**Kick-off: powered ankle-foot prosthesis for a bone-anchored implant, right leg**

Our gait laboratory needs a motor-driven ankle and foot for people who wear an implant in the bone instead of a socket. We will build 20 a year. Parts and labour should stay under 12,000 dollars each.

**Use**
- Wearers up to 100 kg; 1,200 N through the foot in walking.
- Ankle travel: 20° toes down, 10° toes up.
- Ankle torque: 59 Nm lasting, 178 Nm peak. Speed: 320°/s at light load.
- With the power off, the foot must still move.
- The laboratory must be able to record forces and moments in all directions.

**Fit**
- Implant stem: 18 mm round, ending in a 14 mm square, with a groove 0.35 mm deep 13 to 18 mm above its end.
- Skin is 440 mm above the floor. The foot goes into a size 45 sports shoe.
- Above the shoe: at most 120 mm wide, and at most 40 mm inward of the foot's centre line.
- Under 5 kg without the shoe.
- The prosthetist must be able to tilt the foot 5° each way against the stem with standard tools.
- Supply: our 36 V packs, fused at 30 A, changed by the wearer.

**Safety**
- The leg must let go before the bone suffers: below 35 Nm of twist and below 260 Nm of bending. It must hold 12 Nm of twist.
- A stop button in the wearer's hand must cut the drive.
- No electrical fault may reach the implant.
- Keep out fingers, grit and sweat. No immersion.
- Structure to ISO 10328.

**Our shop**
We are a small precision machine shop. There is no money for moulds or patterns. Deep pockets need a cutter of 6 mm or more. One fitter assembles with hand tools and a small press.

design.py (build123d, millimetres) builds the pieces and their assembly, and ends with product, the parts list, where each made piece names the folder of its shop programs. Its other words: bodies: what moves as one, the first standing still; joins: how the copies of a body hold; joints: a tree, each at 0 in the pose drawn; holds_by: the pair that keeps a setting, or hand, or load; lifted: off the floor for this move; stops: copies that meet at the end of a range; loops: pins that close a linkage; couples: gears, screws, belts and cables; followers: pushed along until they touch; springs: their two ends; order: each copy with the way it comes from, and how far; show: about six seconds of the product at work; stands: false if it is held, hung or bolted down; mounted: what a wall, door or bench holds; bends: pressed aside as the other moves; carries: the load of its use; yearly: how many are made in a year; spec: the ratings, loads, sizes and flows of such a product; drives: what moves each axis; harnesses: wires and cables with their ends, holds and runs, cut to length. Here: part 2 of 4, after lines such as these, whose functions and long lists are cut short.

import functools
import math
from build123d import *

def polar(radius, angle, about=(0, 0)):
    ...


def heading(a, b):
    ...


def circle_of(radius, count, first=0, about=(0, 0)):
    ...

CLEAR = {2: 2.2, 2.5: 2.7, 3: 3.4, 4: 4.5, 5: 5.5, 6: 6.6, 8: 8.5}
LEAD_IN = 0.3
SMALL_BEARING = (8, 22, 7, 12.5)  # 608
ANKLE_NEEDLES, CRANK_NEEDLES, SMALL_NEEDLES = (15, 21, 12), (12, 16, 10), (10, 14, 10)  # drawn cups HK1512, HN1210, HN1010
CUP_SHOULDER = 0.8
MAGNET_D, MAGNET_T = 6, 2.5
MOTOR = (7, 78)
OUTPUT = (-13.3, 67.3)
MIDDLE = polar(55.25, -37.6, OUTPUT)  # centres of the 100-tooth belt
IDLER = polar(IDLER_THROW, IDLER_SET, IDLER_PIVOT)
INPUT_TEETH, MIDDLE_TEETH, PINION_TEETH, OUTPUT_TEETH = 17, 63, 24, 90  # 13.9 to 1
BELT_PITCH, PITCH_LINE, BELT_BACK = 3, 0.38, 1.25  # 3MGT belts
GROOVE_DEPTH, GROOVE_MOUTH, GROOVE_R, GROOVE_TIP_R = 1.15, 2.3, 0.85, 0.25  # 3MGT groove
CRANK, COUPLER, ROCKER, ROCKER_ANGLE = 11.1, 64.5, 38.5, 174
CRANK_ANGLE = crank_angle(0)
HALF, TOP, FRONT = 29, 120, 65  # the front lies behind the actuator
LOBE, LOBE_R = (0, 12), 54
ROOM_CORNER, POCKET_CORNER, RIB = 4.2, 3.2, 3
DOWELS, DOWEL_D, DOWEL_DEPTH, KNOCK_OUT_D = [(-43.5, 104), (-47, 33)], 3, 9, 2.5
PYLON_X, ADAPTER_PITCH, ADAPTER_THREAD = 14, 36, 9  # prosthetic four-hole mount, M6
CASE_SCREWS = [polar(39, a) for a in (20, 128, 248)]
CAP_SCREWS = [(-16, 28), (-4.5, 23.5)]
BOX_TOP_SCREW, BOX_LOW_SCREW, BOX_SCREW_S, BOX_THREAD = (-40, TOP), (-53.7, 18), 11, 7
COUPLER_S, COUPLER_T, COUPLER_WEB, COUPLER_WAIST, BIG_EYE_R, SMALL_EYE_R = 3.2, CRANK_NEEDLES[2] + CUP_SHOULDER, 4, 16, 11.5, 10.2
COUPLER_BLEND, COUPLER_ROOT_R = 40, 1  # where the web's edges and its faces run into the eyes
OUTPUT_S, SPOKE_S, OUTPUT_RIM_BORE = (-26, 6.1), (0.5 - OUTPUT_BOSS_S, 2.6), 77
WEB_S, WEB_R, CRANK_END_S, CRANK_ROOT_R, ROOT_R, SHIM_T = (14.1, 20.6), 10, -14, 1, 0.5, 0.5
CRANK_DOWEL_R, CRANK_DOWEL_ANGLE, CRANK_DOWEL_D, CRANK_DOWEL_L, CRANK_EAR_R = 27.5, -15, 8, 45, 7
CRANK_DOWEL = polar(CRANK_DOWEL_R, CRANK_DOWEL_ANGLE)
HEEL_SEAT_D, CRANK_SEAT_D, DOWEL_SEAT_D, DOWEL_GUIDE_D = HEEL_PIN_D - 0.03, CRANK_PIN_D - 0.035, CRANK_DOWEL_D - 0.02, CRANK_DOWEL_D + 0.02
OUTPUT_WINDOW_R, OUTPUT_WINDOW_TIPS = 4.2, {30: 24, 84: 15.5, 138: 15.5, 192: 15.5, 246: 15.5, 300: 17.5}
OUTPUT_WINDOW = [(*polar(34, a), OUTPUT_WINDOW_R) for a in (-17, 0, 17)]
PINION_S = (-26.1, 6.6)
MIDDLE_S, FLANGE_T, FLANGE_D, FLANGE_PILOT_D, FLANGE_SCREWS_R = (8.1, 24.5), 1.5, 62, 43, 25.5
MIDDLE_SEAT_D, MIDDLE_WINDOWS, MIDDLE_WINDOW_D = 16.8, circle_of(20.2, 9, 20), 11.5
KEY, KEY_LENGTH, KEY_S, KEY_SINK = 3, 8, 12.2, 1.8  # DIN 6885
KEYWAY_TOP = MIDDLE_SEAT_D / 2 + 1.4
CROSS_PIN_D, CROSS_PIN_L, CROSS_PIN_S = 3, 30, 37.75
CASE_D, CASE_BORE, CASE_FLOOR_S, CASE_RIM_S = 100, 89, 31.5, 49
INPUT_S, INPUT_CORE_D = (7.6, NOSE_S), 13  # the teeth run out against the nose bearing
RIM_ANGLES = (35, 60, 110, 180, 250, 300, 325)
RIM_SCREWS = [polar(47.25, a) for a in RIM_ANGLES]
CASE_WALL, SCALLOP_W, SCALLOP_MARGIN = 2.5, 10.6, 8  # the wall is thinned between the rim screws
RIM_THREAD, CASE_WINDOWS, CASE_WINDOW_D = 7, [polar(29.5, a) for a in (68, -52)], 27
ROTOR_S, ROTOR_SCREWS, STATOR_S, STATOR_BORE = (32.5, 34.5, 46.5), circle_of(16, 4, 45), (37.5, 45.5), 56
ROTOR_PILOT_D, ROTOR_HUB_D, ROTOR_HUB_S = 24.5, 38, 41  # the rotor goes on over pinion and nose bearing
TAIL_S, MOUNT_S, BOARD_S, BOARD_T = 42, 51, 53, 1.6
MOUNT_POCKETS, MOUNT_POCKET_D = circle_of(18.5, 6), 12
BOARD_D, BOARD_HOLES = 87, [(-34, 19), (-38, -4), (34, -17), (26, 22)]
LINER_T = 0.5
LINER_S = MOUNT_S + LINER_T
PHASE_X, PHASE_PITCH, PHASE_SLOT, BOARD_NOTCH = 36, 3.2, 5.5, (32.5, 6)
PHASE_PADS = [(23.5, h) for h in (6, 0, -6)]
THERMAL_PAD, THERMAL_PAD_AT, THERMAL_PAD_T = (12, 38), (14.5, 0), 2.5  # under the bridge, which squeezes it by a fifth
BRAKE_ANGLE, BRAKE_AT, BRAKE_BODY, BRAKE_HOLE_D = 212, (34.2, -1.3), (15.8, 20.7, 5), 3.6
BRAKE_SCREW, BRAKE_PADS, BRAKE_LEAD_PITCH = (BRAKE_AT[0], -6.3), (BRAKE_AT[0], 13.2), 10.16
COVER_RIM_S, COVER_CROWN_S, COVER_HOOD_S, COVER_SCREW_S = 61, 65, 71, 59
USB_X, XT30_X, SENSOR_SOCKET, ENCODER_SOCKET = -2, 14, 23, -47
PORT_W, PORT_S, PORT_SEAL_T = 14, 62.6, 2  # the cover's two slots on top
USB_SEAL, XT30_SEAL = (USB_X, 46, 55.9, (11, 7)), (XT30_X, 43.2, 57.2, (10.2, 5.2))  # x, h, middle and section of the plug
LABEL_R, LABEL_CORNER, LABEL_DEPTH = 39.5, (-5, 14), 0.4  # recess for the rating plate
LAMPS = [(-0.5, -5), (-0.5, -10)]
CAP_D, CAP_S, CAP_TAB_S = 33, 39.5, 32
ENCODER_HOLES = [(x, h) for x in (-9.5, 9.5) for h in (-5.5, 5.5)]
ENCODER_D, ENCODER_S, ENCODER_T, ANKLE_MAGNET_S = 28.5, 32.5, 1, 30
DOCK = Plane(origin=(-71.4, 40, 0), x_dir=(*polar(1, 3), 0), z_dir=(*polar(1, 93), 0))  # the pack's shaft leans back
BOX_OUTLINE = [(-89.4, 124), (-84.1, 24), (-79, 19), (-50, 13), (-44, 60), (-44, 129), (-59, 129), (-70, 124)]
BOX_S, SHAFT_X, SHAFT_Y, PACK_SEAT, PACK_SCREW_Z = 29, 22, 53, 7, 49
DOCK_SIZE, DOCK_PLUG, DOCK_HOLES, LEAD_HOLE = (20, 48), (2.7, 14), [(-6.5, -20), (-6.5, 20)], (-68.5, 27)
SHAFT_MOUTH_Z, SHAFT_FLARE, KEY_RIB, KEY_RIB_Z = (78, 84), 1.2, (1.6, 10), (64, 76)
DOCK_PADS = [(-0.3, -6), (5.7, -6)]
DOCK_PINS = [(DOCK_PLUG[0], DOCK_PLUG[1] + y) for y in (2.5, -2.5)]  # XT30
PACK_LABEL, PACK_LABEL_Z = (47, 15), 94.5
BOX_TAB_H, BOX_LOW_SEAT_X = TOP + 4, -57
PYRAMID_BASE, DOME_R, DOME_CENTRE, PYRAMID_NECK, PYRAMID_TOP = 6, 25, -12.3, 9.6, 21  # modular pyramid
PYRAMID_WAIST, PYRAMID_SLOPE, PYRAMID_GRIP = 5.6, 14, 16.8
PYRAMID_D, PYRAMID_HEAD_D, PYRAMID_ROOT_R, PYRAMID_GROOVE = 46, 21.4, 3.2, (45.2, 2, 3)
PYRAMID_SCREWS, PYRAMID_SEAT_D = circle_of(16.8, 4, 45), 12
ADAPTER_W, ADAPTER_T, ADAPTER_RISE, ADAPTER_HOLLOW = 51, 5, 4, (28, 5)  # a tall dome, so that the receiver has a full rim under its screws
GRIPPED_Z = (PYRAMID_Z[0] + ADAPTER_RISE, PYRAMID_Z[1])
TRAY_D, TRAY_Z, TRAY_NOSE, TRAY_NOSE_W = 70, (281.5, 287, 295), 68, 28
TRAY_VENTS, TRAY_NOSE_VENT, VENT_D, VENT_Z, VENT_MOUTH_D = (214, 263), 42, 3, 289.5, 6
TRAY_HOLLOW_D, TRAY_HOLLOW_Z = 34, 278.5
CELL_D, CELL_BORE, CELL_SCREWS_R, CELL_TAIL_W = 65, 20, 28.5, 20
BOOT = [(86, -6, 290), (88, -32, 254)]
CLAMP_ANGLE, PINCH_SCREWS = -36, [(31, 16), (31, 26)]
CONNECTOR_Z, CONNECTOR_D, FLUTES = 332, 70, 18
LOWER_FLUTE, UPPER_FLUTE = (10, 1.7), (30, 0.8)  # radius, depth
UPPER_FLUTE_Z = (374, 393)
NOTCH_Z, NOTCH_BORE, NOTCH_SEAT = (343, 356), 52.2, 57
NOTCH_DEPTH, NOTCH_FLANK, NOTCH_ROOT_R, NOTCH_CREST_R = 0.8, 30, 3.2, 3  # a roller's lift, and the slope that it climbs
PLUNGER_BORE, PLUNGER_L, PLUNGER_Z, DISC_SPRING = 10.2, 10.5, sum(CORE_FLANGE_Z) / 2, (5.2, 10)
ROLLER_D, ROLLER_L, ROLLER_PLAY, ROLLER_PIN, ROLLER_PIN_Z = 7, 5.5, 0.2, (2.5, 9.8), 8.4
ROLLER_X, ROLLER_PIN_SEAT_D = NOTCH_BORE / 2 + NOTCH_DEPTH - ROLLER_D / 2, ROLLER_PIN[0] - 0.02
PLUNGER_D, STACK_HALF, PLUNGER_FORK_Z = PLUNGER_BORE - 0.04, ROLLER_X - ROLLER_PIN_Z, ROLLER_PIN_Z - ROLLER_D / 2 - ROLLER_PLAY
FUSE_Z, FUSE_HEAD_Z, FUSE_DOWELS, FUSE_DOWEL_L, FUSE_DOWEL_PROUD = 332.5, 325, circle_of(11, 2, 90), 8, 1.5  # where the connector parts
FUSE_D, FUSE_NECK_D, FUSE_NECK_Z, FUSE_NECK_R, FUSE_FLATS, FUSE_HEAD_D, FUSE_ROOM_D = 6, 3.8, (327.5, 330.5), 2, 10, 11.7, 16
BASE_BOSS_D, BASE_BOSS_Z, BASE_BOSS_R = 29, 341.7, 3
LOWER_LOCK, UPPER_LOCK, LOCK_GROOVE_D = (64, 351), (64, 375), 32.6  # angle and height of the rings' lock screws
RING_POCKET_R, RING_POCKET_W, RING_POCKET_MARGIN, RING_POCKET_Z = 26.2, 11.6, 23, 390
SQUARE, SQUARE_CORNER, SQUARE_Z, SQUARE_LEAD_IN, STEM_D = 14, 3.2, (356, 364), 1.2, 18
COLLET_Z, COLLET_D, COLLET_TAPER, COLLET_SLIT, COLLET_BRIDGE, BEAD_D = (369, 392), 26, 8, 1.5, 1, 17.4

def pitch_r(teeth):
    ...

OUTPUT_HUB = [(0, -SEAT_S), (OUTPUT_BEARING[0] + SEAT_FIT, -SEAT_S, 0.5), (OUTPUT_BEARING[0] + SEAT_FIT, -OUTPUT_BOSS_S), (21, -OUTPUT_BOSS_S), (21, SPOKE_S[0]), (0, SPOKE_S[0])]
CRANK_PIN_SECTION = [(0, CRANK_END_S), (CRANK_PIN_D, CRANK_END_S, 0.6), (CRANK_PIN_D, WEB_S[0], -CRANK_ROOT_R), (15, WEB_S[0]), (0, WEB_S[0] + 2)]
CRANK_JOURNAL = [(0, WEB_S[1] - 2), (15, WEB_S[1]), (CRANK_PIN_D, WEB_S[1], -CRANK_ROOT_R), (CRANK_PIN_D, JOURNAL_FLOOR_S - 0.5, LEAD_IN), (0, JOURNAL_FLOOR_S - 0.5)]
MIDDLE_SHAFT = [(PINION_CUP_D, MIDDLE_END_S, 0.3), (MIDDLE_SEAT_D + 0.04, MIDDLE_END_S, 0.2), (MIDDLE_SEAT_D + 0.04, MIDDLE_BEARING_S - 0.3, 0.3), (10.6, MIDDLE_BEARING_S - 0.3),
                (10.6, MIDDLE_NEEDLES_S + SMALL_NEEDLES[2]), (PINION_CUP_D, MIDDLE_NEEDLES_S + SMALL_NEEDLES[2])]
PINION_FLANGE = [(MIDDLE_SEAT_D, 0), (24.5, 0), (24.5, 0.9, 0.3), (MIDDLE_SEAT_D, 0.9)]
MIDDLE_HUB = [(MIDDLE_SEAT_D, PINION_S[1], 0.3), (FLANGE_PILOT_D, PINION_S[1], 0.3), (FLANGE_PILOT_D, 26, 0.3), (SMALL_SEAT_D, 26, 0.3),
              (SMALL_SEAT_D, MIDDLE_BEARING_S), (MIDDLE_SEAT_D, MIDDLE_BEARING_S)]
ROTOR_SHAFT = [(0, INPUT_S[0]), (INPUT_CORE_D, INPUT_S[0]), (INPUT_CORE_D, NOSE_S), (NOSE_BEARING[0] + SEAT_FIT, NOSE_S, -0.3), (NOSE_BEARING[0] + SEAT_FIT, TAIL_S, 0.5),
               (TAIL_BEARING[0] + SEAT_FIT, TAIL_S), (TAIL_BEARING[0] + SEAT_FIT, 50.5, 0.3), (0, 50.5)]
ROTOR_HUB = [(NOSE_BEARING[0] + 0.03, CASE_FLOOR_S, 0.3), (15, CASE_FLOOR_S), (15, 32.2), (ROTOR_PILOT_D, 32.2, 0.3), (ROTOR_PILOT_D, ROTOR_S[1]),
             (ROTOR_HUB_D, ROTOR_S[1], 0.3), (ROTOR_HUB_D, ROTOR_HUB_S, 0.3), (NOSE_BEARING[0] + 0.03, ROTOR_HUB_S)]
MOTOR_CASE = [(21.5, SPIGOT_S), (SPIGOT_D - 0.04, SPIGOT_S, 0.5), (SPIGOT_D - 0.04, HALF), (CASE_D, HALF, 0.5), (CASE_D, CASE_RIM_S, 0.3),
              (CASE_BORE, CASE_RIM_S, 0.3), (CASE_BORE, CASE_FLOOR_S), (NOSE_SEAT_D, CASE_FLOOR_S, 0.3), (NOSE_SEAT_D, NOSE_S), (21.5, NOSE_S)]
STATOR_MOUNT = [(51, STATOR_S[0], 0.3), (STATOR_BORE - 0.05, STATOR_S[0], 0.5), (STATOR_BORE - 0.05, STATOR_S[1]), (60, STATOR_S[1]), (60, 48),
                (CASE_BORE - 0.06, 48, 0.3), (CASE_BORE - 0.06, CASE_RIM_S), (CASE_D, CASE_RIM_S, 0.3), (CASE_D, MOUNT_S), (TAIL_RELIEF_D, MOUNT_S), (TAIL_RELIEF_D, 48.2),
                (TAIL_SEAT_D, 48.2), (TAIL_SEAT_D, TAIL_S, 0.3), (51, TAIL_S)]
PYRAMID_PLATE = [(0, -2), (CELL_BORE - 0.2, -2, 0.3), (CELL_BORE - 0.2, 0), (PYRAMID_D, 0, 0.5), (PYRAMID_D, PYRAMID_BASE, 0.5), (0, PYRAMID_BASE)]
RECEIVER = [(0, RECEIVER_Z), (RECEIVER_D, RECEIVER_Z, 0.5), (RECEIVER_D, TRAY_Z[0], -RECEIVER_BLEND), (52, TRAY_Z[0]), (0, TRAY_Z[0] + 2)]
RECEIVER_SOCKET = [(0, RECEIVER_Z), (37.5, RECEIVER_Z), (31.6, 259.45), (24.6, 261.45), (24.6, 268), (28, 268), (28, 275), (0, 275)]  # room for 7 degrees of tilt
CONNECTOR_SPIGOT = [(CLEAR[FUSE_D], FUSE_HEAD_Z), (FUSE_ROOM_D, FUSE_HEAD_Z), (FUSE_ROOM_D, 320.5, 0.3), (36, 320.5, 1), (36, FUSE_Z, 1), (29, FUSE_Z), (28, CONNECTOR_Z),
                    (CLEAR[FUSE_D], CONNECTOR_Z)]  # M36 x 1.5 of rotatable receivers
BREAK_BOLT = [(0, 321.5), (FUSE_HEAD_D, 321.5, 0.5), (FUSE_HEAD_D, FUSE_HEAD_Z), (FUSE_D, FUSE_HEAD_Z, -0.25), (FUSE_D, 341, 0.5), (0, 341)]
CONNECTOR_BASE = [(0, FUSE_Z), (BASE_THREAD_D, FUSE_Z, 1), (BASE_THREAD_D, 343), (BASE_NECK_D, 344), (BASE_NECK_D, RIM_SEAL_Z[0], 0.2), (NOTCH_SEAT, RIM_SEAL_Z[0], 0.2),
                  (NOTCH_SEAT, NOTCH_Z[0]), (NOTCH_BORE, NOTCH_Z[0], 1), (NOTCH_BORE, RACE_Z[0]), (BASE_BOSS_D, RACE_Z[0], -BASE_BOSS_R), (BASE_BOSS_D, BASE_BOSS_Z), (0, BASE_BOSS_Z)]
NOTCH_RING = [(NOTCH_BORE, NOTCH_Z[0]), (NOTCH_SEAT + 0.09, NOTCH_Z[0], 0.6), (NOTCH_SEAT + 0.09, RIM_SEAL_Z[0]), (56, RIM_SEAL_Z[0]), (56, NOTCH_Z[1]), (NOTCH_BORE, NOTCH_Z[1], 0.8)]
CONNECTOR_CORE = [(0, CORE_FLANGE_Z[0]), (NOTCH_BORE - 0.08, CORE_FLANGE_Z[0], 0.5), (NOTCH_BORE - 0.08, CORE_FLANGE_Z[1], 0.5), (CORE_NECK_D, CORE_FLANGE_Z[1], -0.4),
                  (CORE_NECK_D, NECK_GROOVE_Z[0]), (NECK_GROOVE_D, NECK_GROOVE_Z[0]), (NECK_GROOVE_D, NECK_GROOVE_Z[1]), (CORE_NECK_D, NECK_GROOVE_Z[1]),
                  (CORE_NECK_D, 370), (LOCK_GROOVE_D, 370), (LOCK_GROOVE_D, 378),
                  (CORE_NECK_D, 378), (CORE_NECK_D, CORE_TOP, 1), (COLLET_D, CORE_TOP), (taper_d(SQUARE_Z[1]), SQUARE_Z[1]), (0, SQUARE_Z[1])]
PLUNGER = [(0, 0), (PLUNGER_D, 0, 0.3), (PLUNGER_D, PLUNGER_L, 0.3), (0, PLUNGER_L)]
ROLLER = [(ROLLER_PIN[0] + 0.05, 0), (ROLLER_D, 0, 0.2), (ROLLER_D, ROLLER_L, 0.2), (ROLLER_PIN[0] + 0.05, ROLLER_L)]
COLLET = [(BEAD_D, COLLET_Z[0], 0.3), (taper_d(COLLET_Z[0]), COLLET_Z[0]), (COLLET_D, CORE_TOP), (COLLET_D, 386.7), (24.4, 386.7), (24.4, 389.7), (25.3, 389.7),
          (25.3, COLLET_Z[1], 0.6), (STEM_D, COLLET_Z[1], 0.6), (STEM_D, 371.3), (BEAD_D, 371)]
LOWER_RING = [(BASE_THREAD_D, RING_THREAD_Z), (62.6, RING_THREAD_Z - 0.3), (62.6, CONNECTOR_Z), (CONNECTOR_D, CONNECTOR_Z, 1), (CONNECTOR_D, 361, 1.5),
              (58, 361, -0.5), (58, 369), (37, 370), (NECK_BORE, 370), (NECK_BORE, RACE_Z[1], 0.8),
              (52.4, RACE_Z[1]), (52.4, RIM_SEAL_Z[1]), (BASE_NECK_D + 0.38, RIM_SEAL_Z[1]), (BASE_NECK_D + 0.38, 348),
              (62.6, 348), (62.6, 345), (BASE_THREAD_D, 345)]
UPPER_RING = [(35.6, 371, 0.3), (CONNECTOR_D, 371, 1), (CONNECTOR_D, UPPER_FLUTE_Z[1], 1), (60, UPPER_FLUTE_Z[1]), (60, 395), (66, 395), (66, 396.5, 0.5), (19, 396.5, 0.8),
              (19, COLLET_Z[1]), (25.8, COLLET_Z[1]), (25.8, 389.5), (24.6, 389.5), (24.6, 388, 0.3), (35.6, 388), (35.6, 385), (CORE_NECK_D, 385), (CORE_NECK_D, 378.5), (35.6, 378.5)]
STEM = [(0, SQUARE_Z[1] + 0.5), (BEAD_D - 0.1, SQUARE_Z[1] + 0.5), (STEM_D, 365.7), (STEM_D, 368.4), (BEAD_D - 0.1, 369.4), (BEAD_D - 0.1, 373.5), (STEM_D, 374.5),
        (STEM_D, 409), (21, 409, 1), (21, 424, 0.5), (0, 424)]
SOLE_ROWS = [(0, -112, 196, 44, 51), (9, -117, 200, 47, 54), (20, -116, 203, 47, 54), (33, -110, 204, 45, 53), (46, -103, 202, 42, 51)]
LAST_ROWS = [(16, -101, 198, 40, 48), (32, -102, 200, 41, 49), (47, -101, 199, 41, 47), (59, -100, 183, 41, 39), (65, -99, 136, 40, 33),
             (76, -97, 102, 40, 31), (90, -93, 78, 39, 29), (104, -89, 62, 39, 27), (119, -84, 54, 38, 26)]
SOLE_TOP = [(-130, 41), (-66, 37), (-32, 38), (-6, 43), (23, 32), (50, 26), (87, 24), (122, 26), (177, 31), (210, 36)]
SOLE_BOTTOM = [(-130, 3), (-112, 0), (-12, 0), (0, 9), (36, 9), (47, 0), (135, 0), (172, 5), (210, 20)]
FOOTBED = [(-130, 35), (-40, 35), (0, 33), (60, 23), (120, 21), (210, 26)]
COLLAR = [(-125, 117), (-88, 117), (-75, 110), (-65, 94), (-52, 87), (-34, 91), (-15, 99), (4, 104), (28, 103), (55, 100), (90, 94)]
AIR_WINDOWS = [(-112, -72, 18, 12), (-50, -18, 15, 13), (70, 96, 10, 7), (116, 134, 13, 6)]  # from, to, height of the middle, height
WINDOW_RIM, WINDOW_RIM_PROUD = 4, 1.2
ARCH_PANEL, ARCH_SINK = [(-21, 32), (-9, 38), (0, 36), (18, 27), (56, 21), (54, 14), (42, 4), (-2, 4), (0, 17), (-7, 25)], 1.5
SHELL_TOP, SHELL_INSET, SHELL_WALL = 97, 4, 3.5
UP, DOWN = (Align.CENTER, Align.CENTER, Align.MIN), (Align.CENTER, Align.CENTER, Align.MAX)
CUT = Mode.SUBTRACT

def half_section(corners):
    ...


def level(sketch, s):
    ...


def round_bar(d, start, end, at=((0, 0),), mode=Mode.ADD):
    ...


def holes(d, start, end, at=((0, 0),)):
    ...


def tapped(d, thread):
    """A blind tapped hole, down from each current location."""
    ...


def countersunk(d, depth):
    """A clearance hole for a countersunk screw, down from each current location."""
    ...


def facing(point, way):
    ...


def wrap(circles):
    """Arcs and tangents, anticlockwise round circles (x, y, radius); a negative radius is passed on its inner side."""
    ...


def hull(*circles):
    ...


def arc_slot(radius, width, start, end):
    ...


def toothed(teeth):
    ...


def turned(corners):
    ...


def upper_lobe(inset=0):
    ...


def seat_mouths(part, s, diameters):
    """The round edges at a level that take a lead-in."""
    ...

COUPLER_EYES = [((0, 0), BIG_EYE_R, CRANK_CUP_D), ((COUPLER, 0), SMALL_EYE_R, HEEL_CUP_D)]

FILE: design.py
def make_coupler():
    with BuildPart() as part:
        with Locations((COUPLER / 2, 0, COUPLER_T / 2)):
            Box(2 * COUPLER, COUPLER, COUPLER_WEB)
        for middle, radius, _ in COUPLER_EYES:
            round_bar(2 * radius, 0, COUPLER_T, [middle])
        fillet([e for e in part.edges().filter_by(GeomType.CIRCLE) if LEAD_IN < e.center().Z < COUPLER_T - LEAD_IN], COUPLER_ROOT_R)
        with BuildSketch() as sketch:
            for middle, radius, _ in COUPLER_EYES:
                with Locations(middle):
                    Circle(radius)
            Rectangle(COUPLER, COUPLER_WAIST, align=(Align.MIN, Align.CENTER))
            fillet([v for v in sketch.vertices() if abs(abs(v.Y) - COUPLER_WAIST / 2) < 0.01], COUPLER_BLEND)
        extrude(amount=COUPLER_T, mode=Mode.INTERSECT)
        for middle, _, bore in COUPLER_EYES:
            holes(bore, 0, COUPLER_T - CUP_SHOULDER, [middle])
            holes(bore - 2 * CUP_SHOULDER, 0, COUPLER_T, [middle])
        chamfer(part.edges().group_by(Axis.Z)[0] + part.edges().group_by(Axis.Z)[-1], LEAD_IN)
    return part.part


def make_crank():
    with BuildPart() as part:
        extrude(level(hull((0, 0, WEB_R), (*CRANK_DOWEL, CRANK_EAR_R), (CRANK, 0, WEB_R)), WEB_S[0]), WEB_S[1] - WEB_S[0], dir=(0, 0, 1))
        revolve(half_section(CRANK_JOURNAL), Axis.Z)
        revolve(Pos(CRANK, 0) * half_section(CRANK_PIN_SECTION), Axis((CRANK, 0, 0), (0, 0, 1)))
        holes(DOWEL_SEAT_D, *WEB_S, [CRANK_DOWEL])
    return part.part


# ---------------------------------------------------------------- pulleys and belts


def output_windows():
    return [Rot(0, 0, angle) * hull((tip, 0, OUTPUT_WINDOW_R), *OUTPUT_WINDOW) for angle, tip in OUTPUT_WINDOW_TIPS.items()]


def make_output_pulley():
    with BuildPart() as part:
        extrude(level(toothed(OUTPUT_TEETH), OUTPUT_S[0]), OUTPUT_S[1] - OUTPUT_S[0])
        for rim, spoke in zip(OUTPUT_S, SPOKE_S):
            holes(OUTPUT_RIM_BORE, rim, spoke)
        revolve(half_section(OUTPUT_HUB), Axis.Z)
        extrude(output_windows(), HALF, both=True, mode=CUT)
        holes(CRANK_SEAT_D, CRANK_END_S, SPOKE_S[1], [(CRANK, 0)])  # the crank pin is pressed down to this floor
        holes(DOWEL_GUIDE_D, *SPOKE_S, [CRANK_DOWEL])
        chamfer(seat_mouths(part, SPOKE_S[1], [CRANK_SEAT_D, DOWEL_GUIDE_D]), LEAD_IN)
    return part.part


def key_outline():
    with BuildSketch(Plane.YZ.offset(MIDDLE_SEAT_D / 2 - KEY_SINK)) as sketch:
        with Locations((0, KEY_S)):
            SlotOverall(KEY_LENGTH, KEY, rotation=90)
    return sketch.sketch


def make_middle_shaft():
    with BuildPart() as part:
        extrude(level(toothed(PINION_TEETH), PINION_S[0]), PINION_S[1] - PINION_S[0])
        holes(SMALL_NEEDLES[1] + 1, *PINION_S)
        revolve(half_section(MIDDLE_SHAFT), Axis.Z)
        extrude(key_outline(), KEY, mode=CUT)
    return part.part


def make_key():
    with BuildPart() as part:
        extrude(key_outline(), KEY)
    return part.part


def make_pinion_flange():
    return turned(PINION_FLANGE)


def make_middle_pulley():
    with BuildPart() as part:
        extrude(level(toothed(MIDDLE_TEETH), MIDDLE_S[0]), MIDDLE_S[1] - MIDDLE_S[0])
        holes(2 * MIDDLE_SEAT_D, *MIDDLE_S)
        revolve(half_section(MIDDLE_HUB), Axis.Z)
        holes(MIDDLE_WINDOW_D, 0, HALF, MIDDLE_WINDOWS)
        holes(2, *MIDDLE_S, circle_of(FLANGE_SCREWS_R, 3))
        Box(KEYWAY_TOP, KEY, HALF, align=(Align.MIN, Align.CENTER, Align.MIN), mode=CUT)
    return part.part


def make_pulley_flange():
    with BuildPart() as part:
        round_bar(FLANGE_D, 0, FLANGE_T)
        holes(FLANGE_PILOT_D + 0.4, 0, FLANGE_T)
        with Locations(*[(*p, FLANGE_T) for p in circle_of(FLANGE_SCREWS_R, 3)]):
            countersunk(2, FLANGE_T)
    return part.part


def cross_hole():
    with Locations(facing((0, 0, CROSS_PIN_S), (1, 0, 0))):
        Cylinder(CROSS_PIN_D / 2, ROTOR_HUB_D + 2, mode=CUT)


def belt_circles(wheels, out):
    """The circles that a layer of the belt runs on, `out` from its pitch line."""
    return [(*middle, radius + out) for middle, radius in wheels]


def belt_teeth(wheels, turn):
    """Place and direction of each tooth, in step with the first wheel, which stands at `turn`."""
    path = wrap(belt_circles(wheels, 0))
    middle, radius = wheels[0]
    length = sum(e.length for e in path)
    step = length / round(length / BELT_PITCH)
    along, teeth = math.radians(turn - heading(middle, tuple(path[0] @ 0))) * radius % BELT_PITCH, []
    for edge in path:
        while along < edge.length:
            t = along / edge.length
            teeth.append((tuple(edge @ t)[:2], heading((0, 0), tuple(edge % t))))
            along += step
        along -= edge.length
    return teeth


def meshing_turn(wheels, turn):
    """Where the belt puts its last wheel."""
    middle = wheels[-1][0]
    return heading(middle, min((p for p, _ in belt_teeth(wheels, turn)), key=lambda p: round(math.dist(p, middle), 3)))


STAGE_2 = [(OUTPUT, pitch_r(OUTPUT_TEETH)), (MIDDLE, pitch_r(PINION_TEETH))]
STAGE_1 = [(MIDDLE, pitch_r(MIDDLE_TEETH)), (IDLER, PITCH_LINE - BELT_BACK - SMALL_BEARING[1] / 2), (MOTOR, pitch_r(INPUT_TEETH))]
MIDDLE_TURN = meshing_turn(STAGE_2, CRANK_ANGLE)
ROTOR_TURN = meshing_turn(STAGE_1, MIDDLE_TURN)


def make_belt(wheels, turn, span):
    with BuildPart() as part:
        with BuildSketch(Plane.XY.offset(span[0])):
            add(hull(*belt_circles(wheels, BELT_BACK - PITCH_LINE)))
            add(hull(*belt_circles(wheels, -PITCH_LINE)), mode=CUT)
            with Locations(*[Pos(*p) * Rot(0, 0, way) for p, way in belt_teeth(wheels, turn)]):
                add(hull((0, 0.1, GROOVE_R), (0, PITCH_LINE + GROOVE_DEPTH - GROOVE_R, GROOVE_R - 0.05)))
        extrude(amount=span[1] - span[0])
    return part.part


# ---------------------------------------------------------------- actuator


def case_windows():
    """Two lighten the floor, and the third takes the boss of the crank's bearing."""
    with BuildSketch() as sketch:
        with Locations((OUTPUT[0] - MOTOR[0], OUTPUT[1] - MOTOR[1])):
            Circle(CASE_WINDOW_D / 2)
        Circle(MOTOR_CASE[1][0] / 2, mode=CUT)
        fillet(sketch.vertices(), POCKET_CORNER)
        with Locations(*CASE_WINDOWS):
            Circle(CASE_WINDOW_D / 2)
    return sketch.sketch


def case_scallops():
    with BuildSketch() as sketch:
        for start, end in zip(RIM_ANGLES, RIM_ANGLES[1:] + RIM_ANGLES[:1]):
            add(arc_slot((CASE_D - SCALLOP_W) / 2 - CASE_WALL, SCALLOP_W, start + SCALLOP_MARGIN, end - SCALLOP_MARGIN))
    return sketch.sketch


def make_motor_case():
    with BuildPart() as part:
        revolve(half_section(MOTOR_CASE), Axis.Z)
        extrude(level(case_windows(), HALF), CASE_FLOOR_S - HALF, dir=(0, 0, 1), mode=CUT)
        extrude(level(case_scallops(), CASE_FLOOR_S), CASE_RIM_S - CASE_FLOOR_S, dir=(0, 0, 1), mode=CUT)
        with Locations(*[(*p, CASE_FLOOR_S) for p in CASE_SCREWS]):
            countersunk(3, CASE_FLOOR_S - HALF)
        with Locations(*[(*p, CASE_RIM_S) for p in RIM_SCREWS]):
            tapped(2, RIM_THREAD)
    return part.part


def by_brake(outward, along):
    return polar(along, BRAKE_ANGLE + 90, polar(outward, BRAKE_ANGLE))


def phase_way():
    """The slot for the phase leads."""
    return hull(*[(PHASE_X, way * PHASE_PITCH, PHASE_SLOT / 2) for way in (1, -1)])


def make_stator_mount():
    with BuildPart() as part:
        revolve(half_section(STATOR_MOUNT), Axis.Z)
        holes(MOUNT_POCKET_D, TAIL_S, CASE_RIM_S, MOUNT_POCKETS)
        holes(2.5, STATOR_S[1], MOUNT_S, BOARD_HOLES)
        holes(3, STATOR_S[1], MOUNT_S, [by_brake(*BRAKE_SCREW)])
        holes(CLEAR[2], CASE_RIM_S, MOUNT_S, RIM_SCREWS)
        extrude(level(phase_way(), STATOR_S[1]), MOUNT_S - STATOR_S[1], dir=(0, 0, 1), mode=CUT)
    return part.part


def make_board_liner():
    """Insulates the drive board from the stator mount, which is in metal contact with the implant."""
    with BuildPart() as part:
        with BuildSketch():
            Circle(CASE_D / 2)
            add(phase_way(), mode=CUT)
            with Locations(THERMAL_PAD_AT):
                RectangleRounded(*THERMAL_PAD, 2, mode=CUT)
            with Locations(by_brake(*BRAKE_AT)):
                RectangleRounded(BRAKE_BODY[0] + 0.6, BRAKE_BODY[1] + 0.6, 0.5, rotation=BRAKE_ANGLE, mode=CUT)
        extrude(amount=LINER_T)
        holes(CLEAR[2.5], 0, LINER_T, BOARD_HOLES + RIM_SCREWS)
    return part.part


def make_brake_resistor():
    """TO-247, with both leads cranked up onto the board."""
    end, top = BRAKE_AT[1] + BRAKE_BODY[1] / 2, BOARD_S + BOARD_T - MOUNT_S
    with BuildPart() as part:
        with Locations(BRAKE_AT):
            Box(*BRAKE_BODY, align=UP)
        for way in (1, -1):
            with BuildSketch(Plane.YZ.offset(BRAKE_AT[0] + way * BRAKE_LEAD_PITCH / 2)):
                Polygon((end, 2.4), (end + 0.6, 2.4), (end + 0.6, top), (BRAKE_PADS[1] + 2, top), (BRAKE_PADS[1] + 2, top + 0.6), (end, top + 0.6), align=None)
            extrude(amount=0.6, both=True)
        holes(BRAKE_HOLE_D, 0, BRAKE_BODY[2], [BRAKE_SCREW])
    return part.part


def plug_seal(middle, plug):
    """Shuts a slot of the cover round its plug."""
    with BuildPart() as part:
        with BuildSketch():
            Rectangle(PORT_W, PORT_S - LINER_S)
            with Locations((0, (PORT_S + LINER_S) / 2 - middle)):
                Rectangle(*plug, mode=CUT)
        extrude(amount=PORT_SEAL_T)
    return part.part


def make_usb_seal():
    return plug_seal(*USB_SEAL[2:])


def make_inlet_seal():
    return plug_seal(*XT30_SEAL[2:])


def make_rotor_shaft():
    """The input pulley is cut on the shaft."""
    end = ROTOR_SHAFT[-1][1]
    with BuildPart() as part:
        revolve(half_section(ROTOR_SHAFT), Axis.Z)
        extrude(level(toothed(INPUT_TEETH), INPUT_S[0]), INPUT_S[1] - INPUT_S[0])
        holes(MAGNET_D + 0.1, end - MAGNET_T, end)
        cross_hole()
    return part.part


def make_rotor_hub():
    with BuildPart() as part:
        revolve(half_section(ROTOR_HUB), Axis.Z)
        holes(2.5, ROTOR_S[1], ROTOR_HUB_S, ROTOR_SCREWS)
        cross_hole()
    return part.part


def make_stator():
    """36 wound teeth on a stack 81 across."""
    middle, stack = sum(STATOR_S) / 2, STATOR_S[1] - STATOR_S[0]
    with BuildPart() as part:
        round_bar(81, *STATOR_S)
        with Locations((0, 0, middle)):
            with PolarLocations(36.5, 36, 5):
                Box(10, 1.4, stack, mode=CUT)
            with PolarLocations(35.2, 36):
                Box(7, 4.8, stack + 3.4)
        holes(STATOR_BORE, *STATOR_S)
    return part.part


def make_rotor():
    """A bell with 42 magnets."""
    bore = ROTOR_PILOT_D + 0.05
    with BuildPart() as part:
        revolve(half_section([(bore, ROTOR_S[0]), (87, ROTOR_S[0], 1), (87, ROTOR_S[2]), (84.6, ROTOR_S[2]), (84.6, ROTOR_S[1]), (bore, ROTOR_S[1], 0.4)]), Axis.Z)
        with Locations((0, 0, sum(STATOR_S) / 2)):
            with PolarLocations(41.8, 42):
                Box(1.8, 5, STATOR_S[1] - STATOR_S[0])
        holes(16, *ROTOR_S[:2], circle_of(29.5, 8, 22.5))
        with Locations(*[facing((*p, ROTOR_S[0]), (0, 0, -1)) for p in ROTOR_SCREWS]):
            countersunk(2.5, ROTOR_S[1] - ROTOR_S[0])
    return part.part


def make_thermal_pad():
    with BuildPart() as part:
        with BuildSketch():
            RectangleRounded(*THERMAL_PAD, 2)
        extrude(amount=THERMAL_PAD_T)
    return part.part


def make_drive_board():
    with BuildPart() as part:
        with BuildSketch():
            Circle(BOARD_D / 2)
            with Locations((BOARD_NOTCH[0] + 10, 0)):
                RectangleRounded(20, 2 * BOARD_NOTCH[1], 2, mode=CUT)
            with Locations(by_brake(BRAKE_AT[0] + 4.6, BRAKE_AT[1])):
                RectangleRounded(BRAKE_BODY[0] + 10, BRAKE_BODY[1] + 1.6, 1, rotation=BRAKE_ANGLE, mode=CUT)
        extrude(amount=BOARD_T)
        holes(CLEAR[2.5], 0, BOARD_T, BOARD_HOLES)
        holes(2.15, 0, BOARD_T, PHASE_PADS)
    return part.part


def hood(wall):
    """The raised hood over the loops of the phase leads."""
    rows = [(COVER_RIM_S - 3, 5, 19, 30), (COVER_HOOD_S - wall, 21, 11, 15)]  # level, rear end, half widths at rear and front
    with BuildPart() as part:
        for s, rear, narrow, wide in rows:
            with BuildSketch(Plane.XY.offset(s)):
                Polygon((rear + wall, wall - narrow), (55, wall - wide), (55, wide - wall), (rear + wall, narrow - wall), align=None)
        loft(ruled=True)
        revolve(half_section([(0, 62 if wall else 0), (CASE_D - 6 * wall, 62 if wall else 0), (CASE_D - 6 * wall, COVER_HOOD_S, 2), (0, COVER_HOOD_S)]), Axis.Z, mode=Mode.INTERSECT)
    return part.part

def make_actuator_cover():
    board_top = BOARD_S + BOARD_T
    with BuildPart() as bay:  # the crown runs out to the rim over the sockets
        revolve(half_section([(0, LINER_S), (CASE_D, LINER_S), (CASE_D, COVER_CROWN_S + 1, 1.5), (0, COVER_CROWN_S + 1)]), Axis.Z)
        split(bisect_by=Plane(origin=(0, 26, COVER_CROWN_S), z_dir=(0, 1, -1.5)))
        split(bisect_by=Plane(origin=(-20, 0, COVER_CROWN_S), z_dir=(1, 0, -1.5)))
    with BuildPart() as part:
        revolve(half_section([(0, LINER_S), (CASE_D, LINER_S), (CASE_D, COVER_RIM_S, -1.5), (90, COVER_RIM_S), (84, COVER_CROWN_S, -2), (0, COVER_CROWN_S)]), Axis.Z)
        add(bay.part)
        add(hood(0))
        revolve(half_section([(0, MOUNT_S), (88.5, MOUNT_S), (88.5, 59.3), (82, COVER_CROWN_S - 2), (0, COVER_CROWN_S - 2)]), Axis.Z, mode=CUT)
        add(hood(1.8), mode=CUT)
        with Locations((USB_X, 36, MOUNT_S), (XT30_X, 36, MOUNT_S)):
            Box(PORT_W, 20, PORT_S - MOUNT_S, align=(Align.CENTER, Align.MIN, Align.MIN), mode=CUT)
        with BuildSketch(Plane.XY.offset(COVER_CROWN_S)) as label:
            Circle(LABEL_R)
            with Locations(LABEL_CORNER):
                Rectangle(CASE_D, CASE_D, align=Align.MAX, mode=Mode.INTERSECT)
            fillet(label.vertices(), 1.5)
        extrude(amount=-LABEL_DEPTH, mode=CUT)
        for angle, width in ((SENSOR_SOCKET, 11), (ENCODER_SOCKET, 9)):
            with Locations(Rot(0, 0, angle) * Pos(46, 0, MOUNT_S)):
                Box(12, width, board_top + 4.6 - MOUNT_S, align=UP, mode=CUT)
        holes(2.4, MOUNT_S, COVER_HOOD_S, RIM_SCREWS)
        for p in RIM_SCREWS:
            extrude(level(hull((*p, 2.2), (*polar(5, heading((0, 0), p), p), 2.2)), COVER_SCREW_S), 15, dir=(0, 0, 1), mode=CUT)
        holes(3.2, COVER_RIM_S, COVER_HOOD_S, LAMPS)
    return part.part


def make_light_pipe():
    return turned([(0, -4), (3, -4, 0.3), (3, 0), (3.8, 0), (3.8, 0.5, 0.3), (0, 0.5)])


# ---------------------------------------------------------------- joint encoder


def make_encoder_board():
    with BuildPart() as part:
        round_bar(ENCODER_D, 0, ENCODER_T)
        holes(2.4, 0, ENCODER_T, ENCODER_HOLES)
    return part.part


def make_encoder_cap():
    board_back = ENCODER_S + ENCODER_T
    with BuildPart() as part:
        with BuildSketch(Plane.XY.offset(HALF)) as tab:
            Polygon((-13, 6), (-6, 10), (-6, 19), (5, 19), (5, 27), (-20, 35), (-28, 30), (-19, 21), align=None)
            fillet([v for v in tab.vertices() if v.Y > 15], 2)
            with Locations(MOTOR):
                Circle(CASE_D / 2 + 0.5, mode=CUT)
        extrude(amount=CAP_TAB_S - HALF)
        revolve(half_section([(0, HALF), (CAP_D, HALF), (CAP_D, CAP_S, -1), (0, CAP_S)]), Axis.Z)
        holes(ENCODER_D + 1, HALF, board_back)
        holes(1.8, board_back, CAP_S, ENCODER_HOLES)
        holes(1.5, CAP_S - 0.5, CAP_S)
        with Locations((0.5, 14, HALF)):  # way out for the plug
            Box(11, 9, board_back - HALF + 1, align=UP, mode=CUT)
        with Locations(*[(*p, CAP_TAB_S) for p in CAP_SCREWS]):
            countersunk(2.5, CAP_TAB_S - HALF)
    return part.part


# ---------------------------------------------------------------- battery box


def make_battery_box():
    with BuildPart() as part:
        with BuildSketch():
            Polygon(*BOX_OUTLINE, align=None)
        extrude(amount=BOX_S, both=True)
        fillet(part.edges(), 1.5)
        with Locations((BOX_TOP_SCREW[0] - 2, TOP, 0)):
            Box(13, BOX_TAB_H - TOP, 2 * BOX_SCREW_S + 10, align=(Align.CENTER, Align.MIN, Align.CENTER))
        with BuildSketch():  # the saddle that lies on the housing's back
            add(upper_lobe())
            with Locations(LOBE):
                Circle(LOBE_R)
        extrude(amount=BOX_S, both=True, mode=CUT)
        with BuildSketch(DOCK.offset(PACK_SEAT)):
            RectangleRounded(SHAFT_X, SHAFT_Y, 1.5)
        extrude(amount=100, mode=CUT)
        for z, flare in zip((*SHAFT_MOUTH_Z, 100), (0, SHAFT_FLARE, SHAFT_FLARE)):  # flared mouth
            with BuildSketch(DOCK.offset(z)):
                RectangleRounded(SHAFT_X + 2 * flare, SHAFT_Y + 2 * flare, 1.5 + flare)
        loft(ruled=True, mode=CUT)
        for z, share in zip((PACK_SEAT, *KEY_RIB_Z), (1, 1, 0.1)):  # key rib with a pointed top, so that the pack goes in one way only
            with BuildSketch(DOCK.offset(z)):
                with Locations((-SHAFT_X / 2, 0)):
                    Rectangle(2 * share * KEY_RIB[0], share * KEY_RIB[1])
        loft(ruled=True)
        with Locations(DOCK.location):
            Box(DOCK_SIZE[0] + 1, DOCK_SIZE[1] + 1, PACK_SEAT, align=UP, mode=CUT)
            with Locations((2.7, 0, 0)):
                Box(11.5, DOCK_SIZE[1] + 1, 17, align=DOWN, mode=CUT)
            holes(1.7, -7, 0, DOCK_HOLES)
            with Locations(facing((-SHAFT_X / 2, 0, PACK_SCREW_Z), (1, 0, 0))):
                Cylinder(2.5, 8, mode=CUT)
        holes(8, 20, BOX_S, [LEAD_HOLE])
        for s in (BOX_SCREW_S, -BOX_SCREW_S):
            with Locations(facing((*BOX_TOP_SCREW, s), (0, 1, 0))):
                Cylinder(CLEAR[3] / 2, 10, mode=CUT)
            with Locations(facing((BOX_LOW_SEAT_X, BOX_LOW_SCREW[1], s), (-1, 0, 0))):
                Cylinder(CLEAR[3] / 2, 12, mode=CUT)
                Cylinder(3.2, 30, align=UP, mode=CUT)
    return part.part


def make_dock_board():
    with BuildPart() as part:
        with BuildSketch():
            RectangleRounded(*DOCK_SIZE, 1.5)
            with Locations((-DOCK_SIZE[0] / 2 - 1, 0)):
                RectangleRounded(4.4, 12, 1, mode=CUT)
        extrude(amount=BOARD_T)
        holes(2.4, 0, BOARD_T, DOCK_HOLES)
        holes(2.15, 0, BOARD_T, DOCK_PADS)
        holes(1.8, 0, BOARD_T, DOCK_PINS)
    return part.part


def make_dock_plug():
    with BuildPart() as part:
        with Locations((*DOCK_PLUG, BOARD_T)):
            Box(5.2, 10.2, 10.7, align=UP)
        with Locations((*DOCK_PLUG, PACK_SEAT - 0.3)):
            Box(4, 9, 6, align=UP, mode=CUT)
        holes(2, BOARD_T, PACK_SEAT, DOCK_PINS)
    return part.part


def make_dock_pin():
    return turned([(0, -1), (1.7, -1), (1.7, BOARD_T), (2, BOARD_T), (2, 12, 0.5), (0, 12)])


def make_battery_pack():
    half = SHAFT_X / 2 - 0.3
    with BuildPart() as part:
        with BuildSketch(Plane.XZ):
            Polygon((-half, PACK_SEAT), (half, PACK_SEAT), (half, 90), (25.5, 90), (25.5, 115), (-11, 117), (-11, 106), (-2, 105), (-2, 83), (-half, 83), align=None)
        extrude(amount=SHAFT_Y / 2 - 0.3, both=True)
        fillet(part.edges(), 1.5)
        with Locations((-2, 0, PACK_LABEL_Z)):
            Box(2 * LABEL_DEPTH, *PACK_LABEL, mode=CUT)
        with Locations((-half, 0, 0)):
            Box(5.4, 10.8, 85, align=UP, mode=CUT)
        with Locations(facing((-half + 2.7, 0, PACK_SCREW_Z), (1, 0, 0))):
            Cylinder(2.2, 2, mode=CUT)
        with Locations((*DOCK_PLUG, PACK_SEAT)):  # XT30 socket
            Box(6, 11, 5.8, align=UP, mode=CUT)
            Box(3.8, 8.8, 5.8, align=UP)
        holes(2, PACK_SEAT, PACK_SEAT + 6, DOCK_PINS)
    return part.part


# ---------------------------------------------------------------- adapters and load cell


def pyramid_half_width(z):
    return PYRAMID_WAIST + (z - PYRAMID_NECK) * math.tan(math.radians(PYRAMID_SLOPE))


def pyramid_grips(base_z, out=0):
    """Where the four set screws meet a pyramid, square to its faces; `out` along each screw."""
    return [Rot(0, 0, a) * Pos(pyramid_half_width(PYRAMID_GRIP), 0, base_z + PYRAMID_GRIP) * Rot(0, 90 + PYRAMID_SLOPE, 0) * Pos(0, 0, out) for a in (0, 90, 180, 270)]


def pyramid_flanks(plane):
    """Two opposite faces of a pyramid, with the radii at their roots."""
    right = [(PYRAMID_HEAD_D, PYRAMID_BASE), (PYRAMID_HEAD_D, PYRAMID_NECK), (PYRAMID_WAIST, PYRAMID_NECK), (pyramid_half_width(PYRAMID_TOP), PYRAMID_TOP)]
    with BuildSketch(plane) as sketch:
        Polygon(*right, *[(-x, z) for x, z in right[::-1]], align=None)
        fillet([v for v in sketch.vertices() if abs(abs(v.X) - PYRAMID_WAIST) < 0.01], PYRAMID_ROOT_R)
    return sketch.sketch


def pyramid_on_dome(base):
    with BuildPart() as dome:
        with Locations((0, 0, DOME_CENTRE)):
            Sphere(DOME_R)
        round_bar(2 * DOME_R, base, PYRAMID_NECK, mode=Mode.INTERSECT)
    with BuildPart() as part:
        round_bar(PYRAMID_HEAD_D, PYRAMID_BASE, PYRAMID_TOP)
        for plane in (Plane.XZ, Plane.YZ):
            extrude(pyramid_flanks(plane), PYRAMID_HEAD_D, both=True, mode=Mode.INTERSECT)
        add(dome.part)
    return part.part


def make_pyramid_adapter():
    with BuildPart() as part:
        with BuildSketch():
            RectangleRounded(ADAPTER_W, ADAPTER_W, (ADAPTER_W - ADAPTER_PITCH) / 2)
        extrude(amount=ADAPTER_T)
        with Locations((0, 0, ADAPTER_RISE)):
            add(pyramid_on_dome(ADAPTER_T - ADAPTER_RISE))
        holes(ADAPTER_HOLLOW[0], 0, ADAPTER_HOLLOW[1])
        with Locations((0, 0, ADAPTER_T)), GridLocations(ADAPTER_PITCH, ADAPTER_PITCH, 2, 2):
            countersunk(6, ADAPTER_T)
            Cylinder(7, ADAPTER_RISE, align=UP, mode=CUT)
    return part.part


def make_pyramid():
    root, low, high = PYRAMID_GROOVE
    with BuildPart() as part:
        revolve(half_section(PYRAMID_PLATE), Axis.Z)
        revolve(half_section([(root, low), (PYRAMID_D, low), (PYRAMID_D, high), (root, high)]), Axis.Z, mode=CUT)
        add(pyramid_on_dome(PYRAMID_BASE))
        with Locations(*[(*p, PYRAMID_BASE) for p in PYRAMID_SCREWS]):
            countersunk(5, PYRAMID_BASE)
            Cylinder(PYRAMID_SEAT_D / 2, 4, align=UP, mode=CUT)
    return part.part


def make_cell_receiver():
    """A pyramid receiver, in one piece with the tray of the load cell."""
    bottom, floor, top = TRAY_Z
    with BuildPart() as part:
        with BuildSketch(Plane.XY.offset(bottom)) as outline:
            Circle(TRAY_D / 2)
            Rectangle(TRAY_NOSE, TRAY_NOSE_W, align=(Align.MIN, Align.CENTER))
            fillet([v for v in outline.vertices() if v.X > 1], 5.5)
        extrude(amount=top - bottom)
        with BuildSketch(Plane.XY.offset(floor)):
            Circle(CELL_D / 2 + 0.1)
            Rectangle(TRAY_NOSE + 1, CELL_TAIL_W + 1, align=(Align.MIN, Align.CENTER))
        extrude(amount=top - floor, mode=CUT)
        revolve(half_section(RECEIVER), Axis.Z)
        revolve(half_section(RECEIVER_SOCKET), Axis.Z, mode=CUT)
        holes(TRAY_HOLLOW_D, TRAY_HOLLOW_Z, floor)
        with Locations(*pyramid_grips(GRIPPED_Z[0])):
            Cylinder(4, 19, align=UP, mode=CUT)
        with Locations(*[facing((*p, bottom), (0, 0, -1)) for p in circle_of(CELL_SCREWS_R, 6, 30)]):
            countersunk(4, floor - bottom)
        with Locations(*[facing(*vent) for vent in tray_vents()]):
            Cylinder(VENT_D / 2, 8, mode=CUT)
        with Locations(facing(*tray_vents()[0])):
            Cone(0, VENT_MOUTH_D / 2, VENT_MOUTH_D / 2, align=DOWN, mode=CUT)
    return part.part


def tray_vents():
    return [((*polar(TRAY_D / 2, a), VENT_Z), (*polar(1, a), 0)) for a in TRAY_VENTS] + [((TRAY_NOSE_VENT, -TRAY_NOSE_W / 2, VENT_Z), (0, -1, 0))]


def make_load_cell():
    with BuildPart() as part:
        revolve(half_section([(CELL_BORE, 1), (48, 1), (48, 0), (CELL_D, 0, 0.5), (CELL_D, 8.5, 0.5), (44, 8.5), (44, 10), (CELL_BORE, 10, 0.3)]), Axis.Z)
        with Locations((30, 0, 0.5)):
            Box(TRAY_NOSE - 30, CELL_TAIL_W, 7.5, align=(Align.MIN, Align.CENTER, Align.MIN))
        holes(4, 0, 7.5, circle_of(CELL_SCREWS_R, 6, 30))
        holes(5, 0, 10, PYRAMID_SCREWS)
    return part.part


def make_cell_boot():
    """The moulded elbow and bend relief of the amplifier's lead."""
    knee, tip = Vector(BOOT[0]), Vector(BOOT[1])
    with BuildPart() as part:
        with Locations(facing(knee, tip - knee)):
            add(turned([(0, -3.8), (7.6, -3.8, -3), (7.6, 8), (9, 12), (9, (tip - knee).length - 6), (5, (tip - knee).length), (0, (tip - knee).length)]))
        with Locations(facing((PYLON_X + TRAY_NOSE, knee.Y, knee.Z + 0.5), (1, 0, 0))):
            Cylinder(2.5, 4, align=UP)
    return part.part


def pinch_screws():
    return [Rot(0, 0, CLAMP_ANGLE) * facing((x, -4, z), (0, -1, 0)) for x, z in PINCH_SCREWS]


def make_clamp_receiver():
    with BuildPart() as part:
        with BuildSketch(Plane.XY.offset(11).rotated((0, 0, CLAMP_ANGLE))):
            RectangleRounded(39, 14, 4, align=(Align.MIN, Align.CENTER))
        extrude(amount=20)
        with BuildSketch(Plane.XY.offset(21).rotated((0, 0, CLAMP_ANGLE))):
            RectangleRounded(35, 16, 4, align=(Align.MAX, Align.CENTER))
        extrude(amount=12)
        revolve(half_section([(0, 8.5), (34, 8.5), (42, 13), (42, 20), (48, 22), (48, 35, 1), (0, 35)]), Axis.Z)
        with Locations(*pyramid_grips(0, 8)):
            Cylinder(5.6, 6.5, align=UP)
        revolve(half_section([(0, 0), (27.8, 0), (27.8, 8.5), (24.6, 9.5), (24.6, 22.5), (36, 22.5), (36, 35), (0, 35)]), Axis.Z, mode=CUT)
        with Locations(*pyramid_grips(0)):
            Cylinder(4, 16, align=UP, mode=CUT)
        with Locations(Rot(0, 0, CLAMP_ANGLE) * Pos(10, 0, 14)):
            Box(30, 1.2, 22, align=(Align.MIN, Align.CENTER, Align.MIN), mode=CUT)
        with Locations(*pinch_screws()):
            Cylinder(2, 12, align=DOWN, mode=CUT)
            Cylinder(CLEAR[4] / 2, 4, align=DOWN, mode=CUT)
            Cylinder(3.8, 5, align=UP, mode=CUT)
    return part.part


# ---------------------------------------------------------------- implant connector


def flute_centres(radius, depth):
    return circle_of(CONNECTOR_D / 2 - depth + radius, FLUTES, 4)


def flutes(radius, depth, start, end):
    holes(2 * radius, start, end, flute_centres(radius, depth))


def make_connector_spigot():
    with BuildPart() as part:
        revolve(half_section(CONNECTOR_SPIGOT), Axis.Z)
        holes(DOWEL_D, CONNECTOR_SPIGOT[2][1], FUSE_Z, FUSE_DOWELS)
    return part.part


def bolt_flats():
    with BuildSketch() as sketch:
        RegularPolygon(FUSE_FLATS / 2, 6, major_radius=False)
    return sketch.sketch


def make_break_bolt():
    """Alone holds the base on the spigot's rim, preloaded to 8 kN. Its neck parts at 13.4 kN, which is 211 N m of bending in any direction, before implant or bone do."""
    with BuildPart() as part:
        revolve(half_section(BREAK_BOLT), Axis.Z)
        revolve(Plane.XZ * hull(*[(FUSE_NECK_D / 2 + FUSE_NECK_R, z, FUSE_NECK_R) for z in FUSE_NECK_Z]), Axis.Z, mode=CUT)
        extrude(bolt_flats(), BASE_BOSS_Z, mode=Mode.INTERSECT)
    return part.part


def make_connector_base():
    with BuildPart() as part:
        revolve(half_section(CONNECTOR_BASE), Axis.Z)
        holes(FUSE_D, FUSE_Z, BASE_BOSS_Z)
        holes(DOWEL_D + 0.1, FUSE_Z, FUSE_Z + FUSE_DOWEL_PROUD + 0.5, FUSE_DOWELS)  # shallow, so that the base can tip off
    return part.part


def roller_track():
    """The ring's bore with its two notches: straight flanks between a round root and round crests."""
    slope = math.radians(NOTCH_FLANK)
    apex = ROLLER_X + ROLLER_D / 2 / math.cos(slope)
    half = (apex - ROLLER_X) / math.tan(slope)
    with BuildSketch() as sketch:
        with Locations(Rot(0, 0, 90)):
            Circle(NOTCH_BORE / 2)
        Polygon(*[(way * x, way * y) for way in (1, -1) for x, y in ((ROLLER_X, -half), (apex, 0), (ROLLER_X, half))], align=None)
        fillet([v for v in sketch.vertices() if 0.01 < abs(v.Y) < half], NOTCH_CREST_R)
        fillet([v for v in sketch.vertices() if abs(v.Y) < 0.01], NOTCH_ROOT_R)
    return sketch.sketch


def make_notch_ring():
    with BuildPart() as part:
        revolve(half_section(NOTCH_RING), Axis.Z)
        extrude(level(roller_track(), NOTCH_Z[0]), NOTCH_Z[1] - NOTCH_Z[0], dir=(0, 0, 1), mode=CUT)
    return part.part


def make_plunger():
    with BuildPart() as part:
        revolve(half_section(PLUNGER), Axis.Z)
        with BuildSketch(Plane.XZ):
            with Locations((0, PLUNGER_FORK_Z)):
                RectangleRounded(ROLLER_L + ROLLER_PLAY, PLUNGER_L, ROOT_R, align=(Align.CENTER, Align.MIN))
        extrude(amount=PLUNGER_BORE, both=True, mode=CUT)
        with Locations(facing((0, 0, ROLLER_PIN_Z), (1, 0, 0))):
            Cylinder(ROLLER_PIN_SEAT_D / 2, PLUNGER_BORE, mode=CUT)
    return part.part


def make_roller():
    return turned(ROLLER)


def square_end(z, grow=0):
    with BuildSketch(Plane.XY.offset(z)) as sketch:
        RectangleRounded(SQUARE + 2 * grow, SQUARE + 2 * grow, SQUARE_CORNER + grow)
    return sketch.sketch


def lock_screw(angle, z, radius):
    return facing((*polar(radius, angle), z), (*polar(1, angle), 0))


def make_connector_core():
    with BuildPart() as part:
        revolve(half_section(CONNECTOR_CORE), Axis.Z)
        extrude(square_end(SQUARE_Z[0]), SQUARE_Z[1] - SQUARE_Z[0], mode=CUT)
        loft([square_end(SQUARE_Z[1] - SQUARE_LEAD_IN), square_end(SQUARE_Z[1], SQUARE_LEAD_IN)], mode=CUT)  # ramps that turn the stem into line
        with Locations(facing((0, 0, PLUNGER_Z), (1, 0, 0))):
            Cylinder(PLUNGER_BORE / 2, NOTCH_SEAT, mode=CUT)
    return part.part


def make_collet():
    """Eight slits, from alternate ends."""
    depth = COLLET_Z[1] - COLLET_Z[0] - COLLET_BRIDGE
    with BuildPart() as part:
        revolve(half_section(COLLET), Axis.Z)
        for z, first in zip(COLLET_Z, (0, 45)):
            with Locations(*[Pos(0, 0, z) * Rot(0, 0, first + turn) for turn in (0, 90)]):
                Box(2 * COLLET_D, COLLET_SLIT, 2 * depth, mode=CUT)
    return part.part


def make_lower_ring():
    with BuildPart() as part:
        revolve(half_section(LOWER_RING), Axis.Z)
        flutes(*LOWER_FLUTE, CONNECTOR_Z, LOWER_RING[4][1])
        with Locations(lock_screw(*LOWER_LOCK, CONNECTOR_D / 2)):
            Cylinder(1.5, 6, align=DOWN, mode=CUT)
    return part.part


def ring_pocket():
    """Runs all round, but for the web that carries the lock screw."""
    return arc_slot(RING_POCKET_R, RING_POCKET_W, UPPER_LOCK[0] + RING_POCKET_MARGIN, UPPER_LOCK[0] - RING_POCKET_MARGIN)


def make_upper_ring():
    with BuildPart() as part:
        revolve(half_section(UPPER_RING), Axis.Z)
        flutes(*UPPER_FLUTE, *UPPER_FLUTE_Z)
        extrude(ring_pocket(), RING_POCKET_Z, dir=(0, 0, 1), mode=CUT)
        with Locations(lock_screw(*UPPER_LOCK, CONNECTOR_D / 2)):
            Cylinder(2.5, 19, align=DOWN, mode=CUT)
    return part.part


def make_implant_stem():
    with BuildPart() as part:
        revolve(half_section(STEM), Axis.Z)
        extrude(square_end(SQUARE_Z[0], -0.03), STEM[0][1] - SQUARE_Z[0])
        chamfer(part.edges().group_by(Axis.Z)[0], 0.6)
    return part.part


# ---------------------------------------------------------------- foot and shoe


def footprint(z, heel, toe, heel_w, ball_w, inset):
    waist = (heel + 1.2 * heel_w + toe - 1.7 * ball_w) / 2
    side = [(toe - 0.22 * ball_w - 0.8 * inset, 0.5 * (ball_w - inset)), (toe - 0.8 * ball_w - 0.3 * inset, 0.88 * ball_w - 0.9 * inset + 0.4 * max(heel_w - ball_w, 0)),
            (toe - 1.7 * ball_w, max(ball_w, heel_w - 1) - inset), (waist, heel_w + 0.2 * max(ball_w - heel_w, 0) - inset),
            (heel + 1.2 * heel_w, heel_w - inset), (heel + 0.3 * heel_w + 0.7 * inset, 0.7 * (heel_w - inset))]
    points = [(toe - inset, 0), *side, (heel + inset, 0), *[(x, -y) for x, y in side[::-1]]]
    knots = [0, 2, 4.4, 8, 14, 20, 23.6, 26.4]
    knots += [2 * knots[-1] - k for k in knots[-2::-1]]
    return Wire([Edge.make_spline([Vector(x, y, z) for x, y in points], periodic=True, parameters=knots)])


@functools.cache
def last(inset):
    """The shoe's form, a layer further in for each inset."""
    return Solid.make_loft([footprint(z - 0.8 * inset * (20 < z < 110), *row, inset) for z, *row in LAST_ROWS])


def above(line, lift=0, smooth=True):
    """All that lies over a line of the side view."""
    points = [(x, z + lift) for x, z in line]
    with BuildPart() as part:
        with BuildSketch(Plane.XZ):
            with BuildLine():
                Spline(*points) if smooth else Polyline(*points)
                Polyline(points[-1], (points[-1][0], 200), (points[0][0], 200), points[0])
            make_face()
        extrude(amount=80, both=True)
    return part.part


def air_windows(grow=0):
    with BuildSketch(Plane.XZ) as sketch:
        for start, end, z, height in AIR_WINDOWS:
            with Locations(((start + end) / 2, z)):
                SlotOverall(end - start + 2 * grow, height + 2 * grow)
    return sketch.sketch


def sole_form(inset):
    return Solid.make_loft([footprint(*row, inset) for row in SOLE_ROWS])


def air_channel():
    with Locations(facing((-90, 0, 12.5), (1, 0, 0))):
        Cylinder(1.5, 215, align=UP)


def make_shoe_cushion():
    with BuildPart() as part:
        extrude(air_windows(), 70, both=True)
        air_channel()
        add(sole_form(2), mode=Mode.INTERSECT)
    return part.part


def make_shoe_sole():
    with BuildPart() as chambers:
        extrude(air_windows(), 70, both=True)
        air_channel()
    with BuildPart() as rims:
        extrude(air_windows(WINDOW_RIM), 70, both=True)
        add(sole_form(-WINDOW_RIM_PROUD), mode=Mode.INTERSECT)
    with BuildPart() as arch:  # the sunken shank on both sides of the waist
        with BuildSketch(Plane.XZ):
            Polygon(*ARCH_PANEL, align=None)
        extrude(amount=70, both=True)
        add(sole_form(ARCH_SINK), mode=CUT)
    with BuildPart() as part:
        add(sole_form(0))
        add(rims.part)
        add(arch.part, mode=CUT)
        add(above(SOLE_BOTTOM, smooth=False), mode=Mode.INTERSECT)
        add(above(SOLE_TOP), mode=CUT)
        add(last(0) & above(FOOTBED), mode=CUT)
        add(chambers.part, mode=CUT)
        with BuildSketch(Plane.XZ):  # flex grooves
            with Locations((-63, 0), (107, 0), (148, 2), (172, 5)):
                RegularPolygon(5, 4)
        extrude(amount=70, both=True, mode=CUT)
    return part.part


def make_shoe_upper():
    with BuildPart() as part:
        add(last(0) & above(FOOTBED))
        add(above(COLLAR, -4), mode=CUT)
        add(last(SHELL_INSET - 0.3), mode=CUT)
    return part.part


def make_shoe_collar():
    """The padded collar."""
    with BuildPart() as part:
        add(last(-1.5) & above(COLLAR, -4))
        add(above(COLLAR), mode=CUT)
        add(last(SHELL_INSET - 0.3), mode=CUT)
    return part.part
